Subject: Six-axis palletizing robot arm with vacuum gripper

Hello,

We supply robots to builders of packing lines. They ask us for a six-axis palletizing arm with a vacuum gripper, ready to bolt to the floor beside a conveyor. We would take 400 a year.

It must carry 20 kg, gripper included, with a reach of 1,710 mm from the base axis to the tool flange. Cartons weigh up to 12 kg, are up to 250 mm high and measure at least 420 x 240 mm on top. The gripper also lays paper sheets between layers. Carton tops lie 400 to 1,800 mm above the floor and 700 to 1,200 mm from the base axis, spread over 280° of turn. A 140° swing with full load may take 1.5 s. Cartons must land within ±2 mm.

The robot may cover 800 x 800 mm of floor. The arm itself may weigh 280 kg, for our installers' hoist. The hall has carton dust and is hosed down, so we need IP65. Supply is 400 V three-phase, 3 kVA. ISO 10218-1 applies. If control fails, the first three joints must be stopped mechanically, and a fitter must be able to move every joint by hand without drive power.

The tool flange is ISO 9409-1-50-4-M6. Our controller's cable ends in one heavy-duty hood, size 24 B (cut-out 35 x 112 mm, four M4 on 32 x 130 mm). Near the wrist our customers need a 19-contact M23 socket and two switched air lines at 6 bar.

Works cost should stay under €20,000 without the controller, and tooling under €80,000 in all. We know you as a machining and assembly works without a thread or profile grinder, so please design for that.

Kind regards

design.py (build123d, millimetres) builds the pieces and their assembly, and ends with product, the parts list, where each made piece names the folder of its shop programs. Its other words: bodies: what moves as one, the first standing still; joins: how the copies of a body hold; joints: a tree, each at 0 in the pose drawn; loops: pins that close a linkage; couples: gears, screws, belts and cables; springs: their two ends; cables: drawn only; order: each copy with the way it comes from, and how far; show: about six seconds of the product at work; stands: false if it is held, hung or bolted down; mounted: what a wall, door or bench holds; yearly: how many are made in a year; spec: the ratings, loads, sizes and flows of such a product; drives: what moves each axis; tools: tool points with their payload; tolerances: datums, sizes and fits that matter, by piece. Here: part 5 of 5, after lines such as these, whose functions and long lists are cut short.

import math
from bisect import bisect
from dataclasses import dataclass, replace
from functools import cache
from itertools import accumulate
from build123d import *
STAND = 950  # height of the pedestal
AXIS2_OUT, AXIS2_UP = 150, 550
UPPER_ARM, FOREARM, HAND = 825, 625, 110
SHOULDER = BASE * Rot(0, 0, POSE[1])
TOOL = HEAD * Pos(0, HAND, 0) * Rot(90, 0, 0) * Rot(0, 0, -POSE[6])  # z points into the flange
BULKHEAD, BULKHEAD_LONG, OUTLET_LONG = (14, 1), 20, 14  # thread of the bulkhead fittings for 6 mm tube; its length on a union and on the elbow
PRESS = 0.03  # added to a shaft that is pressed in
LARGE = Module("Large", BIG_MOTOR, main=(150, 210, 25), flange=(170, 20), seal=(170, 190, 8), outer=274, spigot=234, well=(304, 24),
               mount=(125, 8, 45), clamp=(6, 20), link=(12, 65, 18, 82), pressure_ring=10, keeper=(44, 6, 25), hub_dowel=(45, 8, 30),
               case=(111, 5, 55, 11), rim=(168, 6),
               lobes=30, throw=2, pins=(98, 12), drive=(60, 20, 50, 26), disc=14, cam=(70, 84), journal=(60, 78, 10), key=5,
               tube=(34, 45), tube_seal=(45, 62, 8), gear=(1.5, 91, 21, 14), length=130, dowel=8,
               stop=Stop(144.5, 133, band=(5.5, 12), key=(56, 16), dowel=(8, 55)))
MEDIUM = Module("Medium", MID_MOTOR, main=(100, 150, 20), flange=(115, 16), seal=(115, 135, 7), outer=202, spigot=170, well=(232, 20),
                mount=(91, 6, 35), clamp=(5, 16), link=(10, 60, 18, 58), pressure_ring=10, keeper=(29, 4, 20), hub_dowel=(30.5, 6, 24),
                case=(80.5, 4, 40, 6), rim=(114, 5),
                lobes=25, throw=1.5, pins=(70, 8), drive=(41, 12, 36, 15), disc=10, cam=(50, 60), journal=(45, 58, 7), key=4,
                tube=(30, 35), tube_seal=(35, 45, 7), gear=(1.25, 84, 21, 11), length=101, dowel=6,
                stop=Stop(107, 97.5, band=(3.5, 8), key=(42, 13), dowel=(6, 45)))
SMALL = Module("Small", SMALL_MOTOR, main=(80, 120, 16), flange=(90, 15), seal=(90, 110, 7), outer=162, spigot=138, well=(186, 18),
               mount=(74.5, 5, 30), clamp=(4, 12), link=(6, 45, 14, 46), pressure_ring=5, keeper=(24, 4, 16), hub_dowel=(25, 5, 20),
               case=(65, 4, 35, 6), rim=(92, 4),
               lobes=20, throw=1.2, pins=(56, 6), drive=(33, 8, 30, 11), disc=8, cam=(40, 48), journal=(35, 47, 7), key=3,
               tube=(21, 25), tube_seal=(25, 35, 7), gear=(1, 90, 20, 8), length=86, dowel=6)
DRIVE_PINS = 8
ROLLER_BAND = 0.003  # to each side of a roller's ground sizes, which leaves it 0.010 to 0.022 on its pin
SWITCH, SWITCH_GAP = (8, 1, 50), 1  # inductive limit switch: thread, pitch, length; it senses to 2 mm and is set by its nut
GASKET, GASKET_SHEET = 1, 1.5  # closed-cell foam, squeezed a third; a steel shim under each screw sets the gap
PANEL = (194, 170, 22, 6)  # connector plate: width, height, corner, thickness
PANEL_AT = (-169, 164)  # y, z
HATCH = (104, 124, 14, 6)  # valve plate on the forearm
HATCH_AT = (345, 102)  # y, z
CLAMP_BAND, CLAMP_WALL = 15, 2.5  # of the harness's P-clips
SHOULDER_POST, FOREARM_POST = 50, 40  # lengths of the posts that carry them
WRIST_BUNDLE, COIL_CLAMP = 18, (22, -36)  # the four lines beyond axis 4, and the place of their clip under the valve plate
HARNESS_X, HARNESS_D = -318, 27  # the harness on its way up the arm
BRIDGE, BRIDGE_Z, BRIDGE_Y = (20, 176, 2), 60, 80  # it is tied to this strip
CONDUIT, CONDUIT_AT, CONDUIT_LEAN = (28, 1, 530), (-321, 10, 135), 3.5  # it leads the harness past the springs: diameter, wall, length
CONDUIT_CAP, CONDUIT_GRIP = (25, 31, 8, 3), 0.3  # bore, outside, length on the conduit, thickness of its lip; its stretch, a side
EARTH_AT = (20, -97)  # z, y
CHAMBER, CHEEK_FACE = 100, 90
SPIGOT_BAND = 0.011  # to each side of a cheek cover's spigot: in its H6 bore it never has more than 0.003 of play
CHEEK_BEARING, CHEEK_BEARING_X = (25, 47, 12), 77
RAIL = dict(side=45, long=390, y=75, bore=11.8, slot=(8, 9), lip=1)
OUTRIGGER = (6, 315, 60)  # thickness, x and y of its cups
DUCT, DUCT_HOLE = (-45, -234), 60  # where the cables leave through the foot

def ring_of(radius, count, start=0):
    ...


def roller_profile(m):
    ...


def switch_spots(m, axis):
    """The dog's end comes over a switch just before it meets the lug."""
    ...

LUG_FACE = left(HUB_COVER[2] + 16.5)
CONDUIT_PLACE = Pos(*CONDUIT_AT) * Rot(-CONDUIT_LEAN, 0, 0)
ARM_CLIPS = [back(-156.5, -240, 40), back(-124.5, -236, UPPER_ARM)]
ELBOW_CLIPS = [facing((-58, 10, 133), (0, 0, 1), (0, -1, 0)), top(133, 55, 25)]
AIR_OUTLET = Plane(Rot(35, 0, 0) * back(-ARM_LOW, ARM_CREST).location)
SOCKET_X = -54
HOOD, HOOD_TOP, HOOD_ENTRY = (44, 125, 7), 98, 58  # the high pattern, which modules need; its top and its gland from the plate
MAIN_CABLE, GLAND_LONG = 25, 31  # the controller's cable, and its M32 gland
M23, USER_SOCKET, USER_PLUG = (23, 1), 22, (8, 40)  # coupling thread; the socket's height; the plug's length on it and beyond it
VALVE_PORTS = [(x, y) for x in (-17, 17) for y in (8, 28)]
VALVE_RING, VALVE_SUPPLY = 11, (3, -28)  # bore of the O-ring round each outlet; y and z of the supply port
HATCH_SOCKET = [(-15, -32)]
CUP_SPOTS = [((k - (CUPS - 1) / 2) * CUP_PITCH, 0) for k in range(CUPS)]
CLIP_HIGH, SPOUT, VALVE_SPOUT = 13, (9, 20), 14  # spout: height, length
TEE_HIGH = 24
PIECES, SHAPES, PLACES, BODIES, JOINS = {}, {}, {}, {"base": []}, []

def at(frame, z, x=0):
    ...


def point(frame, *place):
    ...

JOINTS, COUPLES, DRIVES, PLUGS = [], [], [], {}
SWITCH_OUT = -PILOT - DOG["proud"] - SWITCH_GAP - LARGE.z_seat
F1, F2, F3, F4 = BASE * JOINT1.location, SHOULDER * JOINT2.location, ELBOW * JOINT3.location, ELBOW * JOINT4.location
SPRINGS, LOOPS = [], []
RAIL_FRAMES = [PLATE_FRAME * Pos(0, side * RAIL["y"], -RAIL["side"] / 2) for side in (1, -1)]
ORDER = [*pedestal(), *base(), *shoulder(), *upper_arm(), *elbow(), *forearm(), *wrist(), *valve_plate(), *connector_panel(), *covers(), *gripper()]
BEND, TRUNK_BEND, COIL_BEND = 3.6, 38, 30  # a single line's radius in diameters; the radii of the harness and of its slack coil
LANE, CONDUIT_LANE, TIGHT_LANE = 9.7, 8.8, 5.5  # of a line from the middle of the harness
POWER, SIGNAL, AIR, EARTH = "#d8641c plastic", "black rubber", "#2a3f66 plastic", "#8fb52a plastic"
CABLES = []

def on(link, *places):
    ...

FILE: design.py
def rounded(stations, least, widest=0):
    """Body, place and heading along a way, with its corners rounded: to the least radius, or to the widest where there is room."""
    legs = [b[1] - a[1] for a, b in zip(stations, stations[1:])]
    headings = [leg.normalized() for leg in legs]
    out = [(*stations[0], headings[0])]
    for (link, corner), u, v, before, after in zip(stations[1:], headings, headings[1:], legs, legs[1:]):
        half = math.radians(u.get_angle(v)) / 2
        if half < 0.01:
            out.append((link, corner, u))
            continue
        radius = max(least, min(widest, 0.48 * min(before.length, after.length) / math.tan(half)))
        reach, crown = radius * math.tan(half), corner + (v - u).normalized() * radius * (1 / math.cos(half) - 1)
        out += [(link, corner - u * reach, u), (link, crown, (u + v).normalized()), (link, corner + v * reach, v)]
    return [*out, (*stations[-1], headings[-1])]


def below_hatch(x, y, depth):
    """A place in the forearm, measured from the middle of the valve plate's underside."""
    return x, HATCH_AT[0] + y, HATCH_AT[1] + GASKET - depth


# The harness runs through the four hollow joints. It is held at the controller socket, the shoulder's clip, the arm's bridge, the bush of
# axis 3 and the forearm's clip, and is free to twist between them; beside the springs it lies greased in the conduit. At the ends of their
# ranges axes 1 to 4 twist it by 270, 330, 155 and 290 deg/m; its lines are torsion cable for 360 deg/m
RISER_X = (SHOULDER.inverse() * PLACES[f"Harness clamp {HARNESS_D}"][0]).position.X + HARNESS_D / 2 + CLAMP_WALL
COIL_X, COIL_Y, COIL_TOP = below_hatch(*COIL_CLAMP, FOREARM_POST + WRIST_BUNDLE / 2 + CLAMP_WALL)
COIL = on("forearm", (0, 236, 0), (0, 268, 0), (0, 268, -62), (62, 272, -62), (62, 280, COIL_TOP), (-50, 286, COIL_TOP), (-50, 292, -50), (66, 300, -50),
          (66, COIL_Y, COIL_TOP), (COIL_X - CLAMP_BAND / 2, COIL_Y, COIL_TOP))
CONDUIT_RUN = on("upper arm", *[tuple((CONDUIT_PLACE * Pos(0, 0, z)).position) for z in (-20, -CONDUIT_CAP[3], CONDUIT[2] + CONDUIT_CAP[3], CONDUIT[2] + 35)])
TRUNK = rounded([*on("base", (SOCKET_X, -162, 150), (SOCKET_X, -125, 150), (0, 0, 150)),
                 *on("shoulder", (0, 0, 360), (0, 0, 405), (RISER_X, AXIS2_OUT, 428), (RISER_X, AXIS2_OUT, AXIS2_UP)),
                 *on("upper arm", (-280, 0, 0), (HARNESS_X, 0, 0), (HARNESS_X, 0, BRIDGE_Z + 15)), *CONDUIT_RUN,
                 *on("upper arm", (-300, 0, 765), (-300, 0, UPPER_ARM)),
                 *on("elbow", (-74, 0, 0), (0, 0, 0), (0, 126, 0)), COIL[0]], TRUNK_BEND) + rounded(COIL, COIL_BEND)[1:]


def lane(radius, angle, end=None):
    """One line's way in the harness, as far as the link where it leaves."""
    out, before, offset = [], TRUNK[0][2], (Rot(0, angle, 0) * Pos(radius, 0, 0)).position
    for link, place, heading in TRUNK:
        offset, before = offset - (before + heading) * (offset.dot(heading) / (1 + before.dot(heading))), heading
        narrow = any((place - mouth).length < CONDUIT[0] for _, mouth in CONDUIT_RUN[1:3])
        out.append((link, place + offset * (CONDUIT_LANE / LANE if narrow else 1), heading))
        if link == end:
            break
    return out


def wrist_lane(angle):
    """Four lines draw together for the tube of axis 4 and the slack coil beyond it."""
    wide = lane(LANE, angle, "forearm")[:-2]
    return wide + lane(TIGHT_LANE, angle // 90 * 90 + 45)[len(wide):]


def ahead(station, by):
    return [station[:2], (station[0], station[1] + station[2] * by)]


def plug_end(axis, by):
    link, frame = PLUGS[axis]
    return [(link, at(frame, by).position), (link, frame.position)]


def cable(d, finish, run):
    CABLES.append({"d": d, "finish": finish, "through": [[link, [round(v, 2) for v in p], [round(v, 4) for v in u]] for link, p, u in run]})


def lead(d, finish, *stations, widest=0):
    cable(d, finish, rounded([station for part in stations for station in part], BEND * d, widest))


def harness(d, finish, run, leave, tail, head=()):
    """A line of the harness; with a head of its own it joins the others under axis 1."""
    if head:
        run = [station for station in run if station[0] != "base"]
        foot = Vector(run[0][1].X, run[0][1].Y, head[-1][1].Z)
        run = rounded([*head, ("base", foot), run[0][:2]], BEND * d) + run[1:]
    cable(d, finish, run + rounded([*ahead(run[-1], leave), *tail], BEND * d)[1:])


def through(link, plane, by=14):
    """The way through a line clip."""
    return on(link, *[tuple(plane.from_local_coords((0, y, CLIP_HIGH))) for y in (-by, by)])


# Motors
# Behind the controller socket the cores of each line fan out to their modules, the earth terminals and the brake board's lead
lead(10, POWER, on("base", (SOCKET_X, -162, 127), (SOCKET_X, -130, 127), (-95, -40, 29)), plug_end(1, 54))
harness(10, POWER, lane(LANE, 0, "shoulder"), 30, on("shoulder", (100, -40, 480), (117, -30, 632)) + plug_end(2, 41))
harness(9, POWER, lane(0, 0, "elbow"), 34, on("elbow", (-44, 22, 82), (-44, -66, 82)) + plug_end(3, 47))
harness(7, POWER, lane(LANE, 168, "elbow"), 28, on("elbow", (-54, 0, 107), (60, -1, 107)) + plug_end(4, 32))
harness(7, POWER, wrist_lane(303), 42, on("forearm", (-8, 304, -14)) + plug_end(5, 30))
harness(7, POWER, wrist_lane(256), 33, on("forearm", (-6, 338, 8)) + plug_end(6, 30))
# User circuits, valves and air
harness(7, SIGNAL, wrist_lane(57), 29, on("forearm", below_hatch(*HATCH_SOCKET[0], 8)),
        on("base", (58, -162, 216), (58, -135, 216), (70, -62, 177), (66, 5, 177)))
# Behind the base's user socket, five cores of the user cable run on to the controller socket: 24 V, 0 V, both valves and the vacuum switch.
lead(4, SIGNAL, on("base", (54, -162, 222), (54, -122, 222), *[(SOCKET_X - 11, y, z) for y, z in ((-122, 222), (-122, 184), (-162, 184))]))
harness(6, AIR, wrist_lane(101), 64, on("forearm", (-50, 316, 0), *[below_hatch(VALVE_PORTS[0][0], VALVE_SUPPLY[0], depth) for depth in (103, TEE_HIGH - VALVE_SUPPLY[1])]),
        on("base", (-14, -156, 180), (-14, -136, 180), (-85, -50, 175), (-85, 12, 160)))
harness(6, AIR, lane(LANE, 212, "upper arm"), 27,
        on("upper arm", *[tuple(AIR_OUTLET.from_local_coords((x, 0, z - OUTLET_LONG))) for x, z in ((-46, -22), (0, -22), (0, 0))]),
        on("base", (12, -156, 180), (12, -131, 180), (-62, -55, 178), (-62, -3, 175)))
lead(6, AIR, on("forearm", *[below_hatch(s * (VALVE_PORTS[-1][0] - VALVE_SPOUT), VALVE_SUPPLY[0], SPOUT[0] - VALVE_SUPPLY[1]) for s in (-1, 1)]))
for (x, y), aside in zip(VALVE_PORTS[1::2], (-7, 7)):
    pin = HATCH_SOCKET[0][0] + aside, HATCH_SOCKET[0][1] + 4
    lead(3, SIGNAL, on("forearm", *[below_hatch(*place) for place in ((x, y, 48), (x, y, 64), (x - 14, 0, 64), (x - 14, -14, 28), (*pin, 24), (*pin, 8))]))
# Service sockets, brake board and limit switches
for run in (((-12, 216), (SOCKET_X + 5, 205)), ((20, 216), (2, 199), (SOCKET_X + 12, 197))):
    lead(3, SIGNAL, on("base", (run[0][0], -163, run[0][1]), *[(x, -150, z) for x, z in run], (run[-1][0], -162, run[-1][1])))
lead(8, SIGNAL, on("base", (SOCKET_X, -162, 189), (SOCKET_X, -82, 189), (-10, -82, 189), (24, -82, 156), (24, -128, 156)))
for d, x, y, plug in ((4, 4, -156, 25), (3, 44, -154, 47)):
    lead(d, SIGNAL, on("base", (x, y, 138), (x, -139, 138), (plug, -139, 90), (plug, -98, 84), (plug, -98, 116), (plug, -128, 116)))
for axis, link, frame, runs in ((1, "base", F1, [[(-33, -138, 232), *[(SOCKET_X - 14, y, 202) for y in (-140, -162)]],
                                                 [(33, -138, 232), (-14, -130, 214), *[(SOCKET_X - 3, y, 202) for y in (-140, -162)]]]),
                                (2, "shoulder", F2, [[(x, y, AXIS2_UP + s * z) for x, y, z in ((-35, 244, 72), (117, 150, 8), (120, 98, 8))] for s in (1, -1)])):
    for spot, run in zip(switch_spots(LARGE, axis), runs):
        tail = frame * Pos(*spot, LARGE.z_seat + SWITCH_OUT - SWITCH[2])
        lead(3, SIGNAL, [(link, tail.position), (link, at(tail, -10).position)], on(link, *run))
# The upper arm has no motor to earth it, and gets a lead of its own
harness(3, EARTH, lane(LANE, 133, "upper arm"), 20,
        on("upper arm", (-318, 22, -30), (-322, -50, -30), *[(LUG_FACE.origin.X - 2.2, EARTH_AT[1], EARTH_AT[0] - z) for z in (42, 16)]))
# The direct air line runs up the back of the arm to the ejector, with a loop at each joint.
# The outer loops are dressed for palletizing: the ranges of axes 4 and 6 are the bare arm's, and the controller narrows them for this gripper
lead(6, AIR, on("upper arm", *[tuple(AIR_OUTLET.from_local_coords((0, y, SPOUT[0]))) for y in (SPOUT[1], 62)]),
     *[through("upper arm", plane) for plane in ARM_CLIPS], on("upper arm", (-306, -122, 904), (-478, -100, 960)),
     on("elbow", (-450, 0, 150), (-270, -10, 174)), *[through("elbow", plane, 30) for plane in ELBOW_CLIPS], on("elbow", (45, 90, 212), (25, 200, 194)),
     on("forearm", (-70, 330, 125), (-130, 470, 60), (-130, 500, -130), (80, 500, -130)), on("flange", (80, -28, 20)), widest=80)
# One valve pilots the ejector's circuit for the cartons, the other that for the paper; the user socket reads the vacuum switch.
# The valves' spare outlets are plugged, and their exhaust leaves through the hollow joints and the base's muffler.
for d, finish, (x, y, z), high, k in ((6, AIR, (17, 373, 125), 185, 0), (6, AIR, (-17, 373, 125), 222, 1),
                                      (4, SIGNAL, below_hatch(*HATCH_SOCKET[0], -HATCH[3] - USER_SOCKET - USER_PLUG[1]), 195, 2)):
    lead(d, finish, on("forearm", (x, y, z), (x, y, high), (100 + 12 * k, 400 - 12 * k, high), (70 + 12 * k, 480 + 12 * k, 108), (-126, 515 + 12 * k, 108),
                       (-126, 515 + 12 * k, -118), (80 - 8 * k, 515 + 12 * k, -118)), on("flange", (80 - 8 * k, -28, 32)), widest=50)
for s in (1, -1):
    lead(6, AIR, on("flange", *[(x, s * y, z) for x, y, z in ((87, 20, 20), (215, 20, 20), (265, 20, -22.5), (265, RAIL["y"], -22.5), (211, RAIL["y"], -22.5))]))
    for run in (((80, 8, 40), (80, 8, 58), (*OUTRIGGER[1:], 28), (*OUTRIGGER[1:], 9)),
                ((64, 20, 40), (64, 20, 58), (10, 62, 45), (-OUTRIGGER[1], OUTRIGGER[2], 28), (-OUTRIGGER[1], OUTRIGGER[2], 9))):
        lead(4, AIR, on("flange", *[(x, s * y, z) for x, y, z in run]))
# The controller's cable and the two air hoses come up from a duct in the floor.
GLAND_Y, GLAND_Z = PANEL_AT[0] - GASKET - PANEL[3] - HOOD_ENTRY, PANEL_AT[1] - HOOD[1] / 2 - GLAND_LONG
lead(MAIN_CABLE, SIGNAL, on("base", (SOCKET_X, GLAND_Y, GLAND_Z), (SOCKET_X, GLAND_Y, -STAND)))
for x, y in ((-14, -228), (12, -240)):
    lead(6, SIGNAL, on("base", (x, -192, 180), (x, y, 180), (8, y, 0), (8, y, -200), (DUCT[0] + 15, y, -600), (DUCT[0] + 15, y, -STAND)))


def copies(name):
    piece = SHAPES[name]()
    return [place * piece for place in PLACES[name]]


if __name__ == "__main__":
    assembly = Compound(children=[
        *copies("Pedestal foot"),  # Pedestal foot
        *copies("Pedestal column"),  # Pedestal column
        *copies("Pedestal gusset"),  # Pedestal gusset
        *copies("Pedestal top"),  # Pedestal top
        *copies("Base"),  # Base
        *copies("Large pin ring"),  # Large pin ring
        *copies("Crossed roller bearing 150x210x25 outer ring"),  # Crossed roller bearing 150x210x25 outer ring
        *copies("Crossed roller bearing 150x210x25 inner ring"),  # Crossed roller bearing 150x210x25 inner ring
        *copies("Large clamp ring"),  # Large clamp ring
        *copies("Screw M6x20"),  # Screw M6x20
        *copies("Base stop hoop"),  # Base stop hoop
        *copies("Shaft seal 170x190x8"),  # Shaft seal 170x190x8
        *copies("Large output hub"),  # Large output hub
        *copies("Large output flange"),  # Large output flange
        *copies("Screw M6x25"),  # Screw M6x25
        *copies("Pull dowel 8x30"),  # Pull dowel 8x30
        *copies("Dowel 8x16"),  # Dowel 8x16
        *copies("Shaft seal 45x62x8"),  # Shaft seal 45x62x8
        *copies("Drive pin 20x50"),  # Drive pin 20x50
        *copies("Large drive roller"),  # Large drive roller
        *copies("Ring pin 12x34"),  # Ring pin 12x34
        *copies("Large eccentric shaft"),  # Large eccentric shaft
        *copies("Thin section bearing 60x78x10 outer ring"),  # Thin section bearing 60x78x10 outer ring
        *copies("Thin section bearing 60x78x10 inner ring"),  # Thin section bearing 60x78x10 inner ring
        *copies("Large cycloidal disc"),  # Large cycloidal disc
        *copies("Needle bearing 70x84x14"),  # Needle bearing 70x84x14
        *copies("Large thrust plate"),  # Large thrust plate
        *copies("Key 5x14"),  # Key 5x14
        *copies("Large input gear"),  # Large input gear
        *copies("Large gear case"),  # Large gear case
        *copies("Screw M5x55"),  # Screw M5x55
        *copies("Washer M5"),  # Washer M5
        *copies("Pull dowel 6x55"),  # Pull dowel 6x55
        *copies("Large cable tube"),  # Large cable tube
        *copies("Oil plug"),  # Oil plug
        *copies("Drain valve"),  # Drain valve
        *copies("O-ring 45x2"),  # O-ring 45x2
        *copies("Tube bush 34"),  # Tube bush 34
        *copies("Large motor stator"),  # Large motor stator
        *copies("Large motor rotor"),  # Large motor rotor
        *copies("Large motor brake"),  # Large motor brake
        *copies("Large motor resolver"),  # Large motor resolver
        *copies("O-ring 95x2"),  # O-ring 95x2
        *copies("Motor plug"),  # Motor plug
        *copies("Large pinion"),  # Large pinion
        *copies("Set screw M4x4 with thread lock"),  # Set screw M4x4 with thread lock
        *copies("Fill plug"),  # Fill plug
        *copies("O-ring 145x2"),  # O-ring 145x2
        *copies("O-ring 62x2"),  # O-ring 62x2
        *copies("O-ring 210x2"),  # O-ring 210x2
        *copies("Limit switch"),  # Limit switch
        *copies("Screw M8x45"),  # Screw M8x45
        *copies("Seam seal 308"),  # Seam seal 308
        *copies("Pull dowel 8x55"),  # Pull dowel 8x55
        *copies("Floor gasket"),  # Floor gasket
        *copies("Shim 5x10"),  # Shim 5x10
        *copies("Floor plate"),  # Floor plate
        *copies("Screw M5x12"),  # Screw M5x12
        *copies("Screw M16x65"),  # Screw M16x65
        *copies("Shoulder"),  # Shoulder
        *copies("Stop dog"),  # Stop dog
        *copies("Screw M6x12"),  # Screw M6x12
        *copies("Lifting eye"),  # Lifting eye
        *copies("Large pressure ring"),  # Large pressure ring
        *copies("Screw M12x65"),  # Screw M12x65
        *copies("Shoulder stop hoop"),  # Shoulder stop hoop
        *copies("Anchor tube"),  # Anchor tube
        *copies("Oil window"),  # Oil window
        *copies("Dowel 8x20"),  # Dowel 8x20
        *copies("Screw M8x25"),  # Screw M8x25
        *copies("Clamp post 50"),  # Clamp post 50
        *copies("Harness clamp 27"),  # Harness clamp 27
        *copies("Upper arm"),  # Upper arm
        *copies("Spring link"),  # Spring link
        *copies("Pull rod"),  # Pull rod
        *copies("Spring beam"),  # Spring beam
        *copies("Tie rod"),  # Tie rod
        *copies("Lower spring seat"),  # Lower spring seat
        *copies("Upper spring seat"),  # Upper spring seat
        *copies("Spring guide"),  # Spring guide
        *copies("Balance spring"),  # Balance spring
        *copies("Beam bush"),  # Beam bush
        *copies("Guide bush"),  # Guide bush
        *copies("Screw M12x35"),  # Screw M12x35
        *copies("Screw M12x50"),  # Screw M12x50
        *copies("Crown plug"),  # Crown plug
        *copies("Outer beam pin"),  # Outer beam pin
        *copies("Inner beam pin"),  # Inner beam pin
        *copies("Spring eccentric"),  # Spring eccentric
        *copies("Thin section bearing 120x150x16 outer ring"),  # Thin section bearing 120x150x16 outer ring
        *copies("Thin section bearing 120x150x16 inner ring"),  # Thin section bearing 120x150x16 inner ring
        *copies("Spherical roller bearing 45x85x28 outer ring"),  # Spherical roller bearing 45x85x28 outer ring
        *copies("Spherical roller bearing 45x85x28 inner ring"),  # Spherical roller bearing 45x85x28 inner ring
        *copies("Snap ring 120"),  # Snap ring 120
        *copies("Snap ring 150"),  # Snap ring 150
        *copies("Circlip 85"),  # Circlip 85
        *copies("Circlip 45"),  # Circlip 45
        *copies("Seal track"),  # Seal track
        *copies("Harness conduit"),  # Harness conduit
        *copies("Conduit lug"),  # Conduit lug
        *copies("Conduit cap"),  # Conduit cap
        *copies("Bonded seal"),  # Bonded seal
        *copies("Button screw M6x16"),  # Button screw M6x16
        *copies("Support sleeve"),  # Support sleeve
        *copies("Harness bridge"),  # Harness bridge
        *copies("Cable tie"),  # Cable tie
        *copies("Earth terminal"),  # Earth terminal
        *copies("Screw M5x10"),  # Screw M5x10
        *copies("Toothed lock washer"),  # Toothed lock washer
        *copies("Elbow"),  # Elbow
        *copies("Medium pin ring"),  # Medium pin ring
        *copies("Crossed roller bearing 100x150x20 outer ring"),  # Crossed roller bearing 100x150x20 outer ring
        *copies("Crossed roller bearing 100x150x20 inner ring"),  # Crossed roller bearing 100x150x20 inner ring
        *copies("Medium clamp ring"),  # Medium clamp ring
        *copies("Screw M5x16"),  # Screw M5x16
        *copies("Elbow stop hoop"),  # Elbow stop hoop
        *copies("Shaft seal 115x135x7"),  # Shaft seal 115x135x7
        *copies("Medium output hub"),  # Medium output hub
        *copies("Medium output flange"),  # Medium output flange
        *copies("Screw M4x20"),  # Screw M4x20
        *copies("Pull dowel 6x24"),  # Pull dowel 6x24
        *copies("Dowel 6x12"),  # Dowel 6x12
        *copies("Shaft seal 35x45x7"),  # Shaft seal 35x45x7
        *copies("Drive pin 12x36"),  # Drive pin 12x36
        *copies("Medium drive roller"),  # Medium drive roller
        *copies("Ring pin 8x25"),  # Ring pin 8x25
        *copies("Medium eccentric shaft"),  # Medium eccentric shaft
        *copies("Thin section bearing 45x58x7 outer ring"),  # Thin section bearing 45x58x7 outer ring
        *copies("Thin section bearing 45x58x7 inner ring"),  # Thin section bearing 45x58x7 inner ring
        *copies("Medium cycloidal disc"),  # Medium cycloidal disc
        *copies("Needle bearing 50x60x10"),  # Needle bearing 50x60x10
        *copies("Medium thrust plate"),  # Medium thrust plate
        *copies("Key 4x11"),  # Key 4x11
        *copies("Medium input gear"),  # Medium input gear
        *copies("Medium gear case"),  # Medium gear case
        *copies("Screw M4x40"),  # Screw M4x40
        *copies("Medium cable tube"),  # Medium cable tube
        *copies("O-ring 35x2"),  # O-ring 35x2
        *copies("Tube bush 30"),  # Tube bush 30
        *copies("Medium motor stator"),  # Medium motor stator
        *copies("Medium motor rotor"),  # Medium motor rotor
        *copies("Medium motor brake"),  # Medium motor brake
        *copies("Medium motor resolver"),  # Medium motor resolver
        *copies("O-ring 70x2"),  # O-ring 70x2
        *copies("Medium pinion"),  # Medium pinion
        *copies("O-ring 150x2"),  # O-ring 150x2
        *copies("Screw M6x35"),  # Screw M6x35
        *copies("Seam seal 236"),  # Seam seal 236
        *copies("Pull dowel 6x45"),  # Pull dowel 6x45
        *copies("Small pin ring"),  # Small pin ring
        *copies("Crossed roller bearing 80x120x16 outer ring"),  # Crossed roller bearing 80x120x16 outer ring
        *copies("Crossed roller bearing 80x120x16 inner ring"),  # Crossed roller bearing 80x120x16 inner ring
        *copies("Small clamp ring"),  # Small clamp ring
        *copies("Screw M4x12"),  # Screw M4x12
        *copies("Shaft seal 90x110x7"),  # Shaft seal 90x110x7
        *copies("Small output hub"),  # Small output hub
        *copies("Small output flange"),  # Small output flange
        *copies("Screw M4x16"),  # Screw M4x16
        *copies("Pull dowel 5x20"),  # Pull dowel 5x20
        *copies("Shaft seal 25x35x7"),  # Shaft seal 25x35x7
        *copies("Drive pin 8x30"),  # Drive pin 8x30
        *copies("Small drive roller"),  # Small drive roller
        *copies("Ring pin 6x20"),  # Ring pin 6x20
        *copies("Small eccentric shaft"),  # Small eccentric shaft
        *copies("Thin section bearing 35x47x7 outer ring"),  # Thin section bearing 35x47x7 outer ring
        *copies("Thin section bearing 35x47x7 inner ring"),  # Thin section bearing 35x47x7 inner ring
        *copies("Small cycloidal disc"),  # Small cycloidal disc
        *copies("Needle bearing 40x48x8"),  # Needle bearing 40x48x8
        *copies("Small thrust plate"),  # Small thrust plate
        *copies("Key 3x8"),  # Key 3x8
        *copies("Small input gear"),  # Small input gear
        *copies("Small gear case"),  # Small gear case
        *copies("Screw M4x35"),  # Screw M4x35
        *copies("Small cable tube"),  # Small cable tube
        *copies("O-ring 25x2"),  # O-ring 25x2
        *copies("Tube bush 21"),  # Tube bush 21
        *copies("Small motor stator"),  # Small motor stator
        *copies("Small motor rotor"),  # Small motor rotor
        *copies("Small motor brake"),  # Small motor brake
        *copies("Small motor resolver"),  # Small motor resolver
        *copies("O-ring 40x2"),  # O-ring 40x2
        *copies("Small pinion"),  # Small pinion
        *copies("O-ring 75x2"),  # O-ring 75x2
        *copies("O-ring 120x2"),  # O-ring 120x2
        *copies("Screw M5x30"),  # Screw M5x30
        *copies("Seam seal 190"),  # Seam seal 190
        *copies("Medium pressure ring"),  # Medium pressure ring
        *copies("Screw M10x60"),  # Screw M10x60
        *copies("Harness grommet 58"),  # Harness grommet 58
        *copies("Forearm"),  # Forearm
        *copies("Small pressure ring"),  # Small pressure ring
        *copies("Screw M6x45"),  # Screw M6x45
        *copies("Harness grommet 46"),  # Harness grommet 46
        *copies("Wrist housing"),  # Wrist housing
        *copies("Shaft seal 50x62x7"),  # Shaft seal 50x62x7
        *copies("Shaft seal 55x63x5"),  # Shaft seal 55x63x5
        *copies("Wrist head"),  # Wrist head
        *copies("Trunnion"),  # Trunnion
        *copies("Tilt worm wheel"),  # Tilt worm wheel
        *copies("Screw M5x40"),  # Screw M5x40
        *copies("Dowel 5x40"),  # Dowel 5x40
        *copies("Cross shaft"),  # Cross shaft
        *copies("Roll worm wheel"),  # Roll worm wheel
        *copies("Key 6x12"),  # Key 6x12
        *copies("Key 8x20"),  # Key 8x20
        *copies("Bevel gear"),  # Bevel gear
        *copies("Shim 20x28"),  # Shim 20x28
        *copies("Shim 35x45"),  # Shim 35x45
        *copies("Angular contact bearing 12x28x8 outer ring"),  # Angular contact bearing 12x28x8 outer ring
        *copies("Angular contact bearing 12x28x8 inner ring"),  # Angular contact bearing 12x28x8 inner ring
        *copies("Head sleeve"),  # Head sleeve
        *copies("O-ring 51x2"),  # O-ring 51x2
        *copies("Ball bearing 30x47x9 outer ring"),  # Ball bearing 30x47x9 outer ring
        *copies("Ball bearing 30x47x9 inner ring"),  # Ball bearing 30x47x9 inner ring
        *copies("Thin section bearing 50x65x7 outer ring"),  # Thin section bearing 50x65x7 outer ring
        *copies("Thin section bearing 50x65x7 inner ring"),  # Thin section bearing 50x65x7 inner ring
        *copies("Tool flange"),  # Tool flange
        *copies("Angular contact bearing 35x62x14 outer ring"),  # Angular contact bearing 35x62x14 outer ring
        *copies("Angular contact bearing 35x62x14 inner ring"),  # Angular contact bearing 35x62x14 inner ring
        *copies("Nose cap"),  # Nose cap
        *copies("Tilt worm"),  # Tilt worm
        *copies("Worm needle cup"),  # Worm needle cup
        *copies("Worm needle cage"),  # Worm needle cage
        *copies("Double row angular contact bearing 15x35x16 outer ring"),  # Double row angular contact bearing 15x35x16 outer ring
        *copies("Double row angular contact bearing 15x35x16 inner ring"),  # Double row angular contact bearing 15x35x16 inner ring
        *copies("Shim 15x21"),  # Shim 15x21
        *copies("Worm lock nut"),  # Worm lock nut
        *copies("Worm spacer"),  # Worm spacer
        *copies("Tilt motor stator"),  # Tilt motor stator
        *copies("Tilt motor rotor"),  # Tilt motor rotor
        *copies("Tilt motor brake"),  # Tilt motor brake
        *copies("Tilt motor resolver"),  # Tilt motor resolver
        *copies("Roll worm"),  # Roll worm
        *copies("Angular contact bearing 25x47x12 outer ring"),  # Angular contact bearing 25x47x12 outer ring
        *copies("Angular contact bearing 25x47x12 inner ring"),  # Angular contact bearing 25x47x12 inner ring
        *copies("Shim 37x47"),  # Shim 37x47
        *copies("O-ring 100x2"),  # O-ring 100x2
        *copies("Cheek cover"),  # Cheek cover
        *copies("Screw M8x30"),  # Screw M8x30
        *copies("Screw M8x80"),  # Screw M8x80
        *copies("Shaft seal 40x52x7"),  # Shaft seal 40x52x7
        *copies("Nose spacer"),  # Nose spacer
        *copies("Flange spacer"),  # Flange spacer
        *copies("End washer"),  # End washer
        *copies("Screw M6x16 with thread lock"),  # Screw M6x16 with thread lock
        *copies("Valve plate"),  # Valve plate
        *copies("O-ring 11x2"),  # O-ring 11x2
        *copies("Solenoid valve"),  # Solenoid valve
        *copies("Screw M3x12"),  # Screw M3x12
        *copies("Supply tee"),  # Supply tee
        *copies("Supply elbow"),  # Supply elbow
        *copies("Clamp post 40"),  # Clamp post 40
        *copies("Harness clamp 18"),  # Harness clamp 18
        *copies("Air fitting"),  # Air fitting
        *copies("Port plug"),  # Port plug
        *copies("User socket"),  # User socket
        *copies("Valve plate gasket"),  # Valve plate gasket
        *copies("User plug"),  # User plug
        *copies("Connector plate"),  # Connector plate
        *copies("Controller socket"),  # Controller socket
        *copies("Controller plug"),  # Controller plug
        *copies("Standoff"),  # Standoff
        *copies("Screw M4x10"),  # Screw M4x10
        *copies("Service socket"),  # Service socket
        *copies("Bulkhead union"),  # Bulkhead union
        *copies("Muffler"),  # Muffler
        *copies("Brake selector"),  # Brake selector
        *copies("Release button"),  # Release button
        *copies("Brake board"),  # Brake board
        *copies("Screw M3x8"),  # Screw M3x8
        *copies("Connector gasket"),  # Connector gasket
        *copies("Socket cap"),  # Socket cap
        *copies("Elbow fitting"),  # Elbow fitting
        *copies("Shoulder cover"),  # Shoulder cover
        *copies("Shoulder gasket"),  # Shoulder gasket
        *copies("Shim 6x12"),  # Shim 6x12
        *copies("Elbow cover"),  # Elbow cover
        *copies("Elbow gasket"),  # Elbow gasket
        *copies("Spring cover"),  # Spring cover
        *copies("Spring cover gasket"),  # Spring cover gasket
        *copies("O-ring 220x2"),  # O-ring 220x2
        *copies("O-ring 108x2"),  # O-ring 108x2
        *copies("Hub cover"),  # Hub cover
        *copies("Top cover"),  # Top cover
        *copies("Line clip"),  # Line clip
        *copies("Gripper adapter"),  # Gripper adapter
        *copies("Gripper plate"),  # Gripper plate
        *copies("Vacuum rail"),  # Vacuum rail
        *copies("Suction cup"),  # Suction cup
        *copies("Rail plug"),  # Rail plug
        *copies("Vacuum fitting"),  # Vacuum fitting
        *copies("Screw M6x16"),  # Screw M6x16
        *copies("Outrigger"),  # Outrigger
        *copies("Interlayer suction cup"),  # Interlayer suction cup
        *copies("Vacuum ejector"),  # Vacuum ejector
        *copies("Screw M6x50"),  # Screw M6x50
    ])


def reach_to(swing, lean, fold, turn):
    """A move that keeps the gripper level."""
    return {"axis 1": swing, "axis 2": lean, "axis 3": fold, "axis 4": 0, "axis 5": -lean - fold, "axis 6": turn}


def drive_tolerances(m):
    """A roller runs on its pin and in the discs with a few microns to spare, which its sizes and the places of the hub's pins must keep."""
    band, name = [-ROLLER_BAND, ROLLER_BAND], m.name
    return {f"{name} drive roller": {"features": [{"at": [r, 0, m.disc], "size": band, "ra": 0.2} for r, *_ in roller_profile(m)[:2]]},
            f"{name} output hub": {"features": [{"at": [*spot, m.z_hub + 5], "size": "H6", "position": 0.02} for spot in ring_of(m.drive[0], DRIVE_PINS)]}}


TOLERANCES = {
    **drive_tolerances(LARGE), **drive_tolerances(MEDIUM), **drive_tolerances(SMALL),
    "Wrist housing": {"features": [{"at": [way * (CHEEK_FACE - 4), CHAMBER / 2, 0], "size": "H6"} for way in (1, -1)]},
    "Cheek cover": {"features": [{"at": [(CHAMBER + PRESS) / 2, 0, CHEEK_FACE - 3], "size": [-SPIGOT_BAND, SPIGOT_BAND]},
                                 {"at": [CHEEK_BEARING[1] / 2, 0, CHEEK_BEARING_X + 6], "size": "JS6"}]},
    # Dowels that carry torque are tight in both pieces, so their holes get the last pass of the reamer at assembly.
    # The bought pin rings have soft rims, and are reamed with clamp ring and casting, and with the large gear case.
    "together": [["Large gear case", "Anchor tube"], ["Wrist head", "Trunnion"],
                 *[[f"{m.name} output flange", f"{m.name} output hub"] for m in (LARGE, MEDIUM, SMALL)],
                 ["Large clamp ring", "Base"], ["Large clamp ring", "Shoulder"], ["Medium clamp ring", "Elbow"]]}

product = {
    "name": "Six-axis palletizing industrial robot arm with vacuum gripper",
    "yearly": 400,
    "pieces": PIECES,
    "bodies": BODIES,
    "joins": JOINS,
    "joints": JOINTS,
    "couples": COUPLES,
    "loops": LOOPS,
    "springs": SPRINGS,
    # Gear ratios: 130, 130, 100, 90, 46 and 32. With the arm stretched level, weight and payload ask up to 1160 N m of axis 2:
    # the springs give 480 of it, and raising the other 680 through gears of 85% takes 6.2 of the motor's rated 8 N m.
    "drives": DRIVES,
    # Rails, all from the controller's cabinet through the controller socket:
    #   400 V three-phase from each of six amplifiers, whose 560 V DC link stays in the cabinet and is fed by 400 V mains at 3 kVA;
    #   24 V 5 A for brakes; 24 V 1 A for valves and sensors. Main switch and the fuses of all three rails are in the cabinet.
    # The controller socket's modules, from the bottom, with one core to a contact:
    #   A and B, power, 20 contacts of 500 V AC 16 A: U, V and W of the six motors (18).
    #   C, 25 contacts of 50 V 4 A, as are D to F: resolvers 1 to 3 (18), their screens (3), the limit switches of axis 2 (4).
    #   D: resolvers 4 to 6 (18), their screens (3).
    #   E: brake outputs (6), brake returns (6), 24 V and 0 V of the brake board (2), the user lead (5).
    #   F: the limit switches of axis 1 (6), both service sockets (16).
    # Earth: the frame's earth contacts mate first, and bond plate and base. Its terminals take each motor's earth core, which bonds the casting
    #   that holds it, and the upper arm's own lead.
    # Heat: each motor gives it through its flange to gear case, oil and casting.
    # Motors: amplifier n drives motor n through hybrid cable n, which also carries earth, the brake's pair and the resolver's three screened pairs.
    #   Motors 1 and 2: 16 A peak, 1.5 mm2, cable 10 mm. Motor 3: 9 A, 1 mm2, 9 mm. Motors 4 and 6: 4 A, motor 5: 5 A, 0.5 mm2, 7 mm.
    # Resolvers: excited and read by their amplifiers, which count the motors' turns, from a battery while the mains is off.
    #   Each axis is zeroed once, with a level on the machined faces of its link, and again after a change of its motor.
    # Limit switches: safe inputs; axis 1 by its own leads, axis 2 by spare cores of cable 2.
    # Brakes (1 A at most): the controller's six brake outputs, through the brake board, whose selector and button release one brake by hand.
    #   The outputs have no freewheel diode; the board's suppressors end the current in 15 ms.
    # Valves and vacuum switch: two outputs and one input of the controller, with 24 V and 0 V, from the controller socket by a five-core lead
    #   to the user cable, and by that to the forearm's socket, the valves' leads and the gripper's plug. Its other cores are spare, at both user sockets.
    # The cell's stop buttons and scanners give a stop of category 1: the amplifiers halt the arm, the brakes close, and the cabinet's
    #   power contactors open. At a power cut the brakes close in 30 ms, in which the stretched arm's tool sinks by 4 mm.
    "cables": CABLES,
    "order": ORDER,
    "tolerances": TOLERANCES,
    "tools": [{"on": "Tool flange-1", "at": point(TOOL, 0, 0, 0), "payload_kg": 20}],
    "show": [{"move": reach_to(0, -35, -5, 0), "seconds": 1.2}, {"move": reach_to(0, -15, 5, 0), "seconds": 0.7},
             {"move": reach_to(-140, -15, 5, 90), "seconds": 1.4}, {"move": reach_to(-140, -55, -5, 90), "seconds": 1},
             {"move": reach_to(-140, -10, 0, 90), "seconds": 0.8},
             {"move": {"axis 1": 40, "axis 2": 10, "axis 3": 20, "axis 4": 90, "axis 5": 100, "axis 6": -90}, "seconds": 1.7},
             {"move": reach_to(0, 0, 0, 0), "seconds": 1.2}],
    "stands": False,
    "mounted": ["Pedestal foot-1"],
    "spec": {"grams": 426000, "volts": 400, "watts": 3000, "ip": 65, "mates": [["Tool flange-1", "PCD 50"]],
             # Each rail leads the vacuum, and the pulse that blows the carton off, between its fitting and its farthest cup.
             "flows": [{"of": "air", "bar": 1, "in": point(frame, RAIL["long"] / 2 + 17, 0, 0), "out": point(frame, *CUP_SPOTS[0], -RAIL["side"] / 2 - 12),
                        "bore": 4} for frame in RAIL_FRAMES]},
}
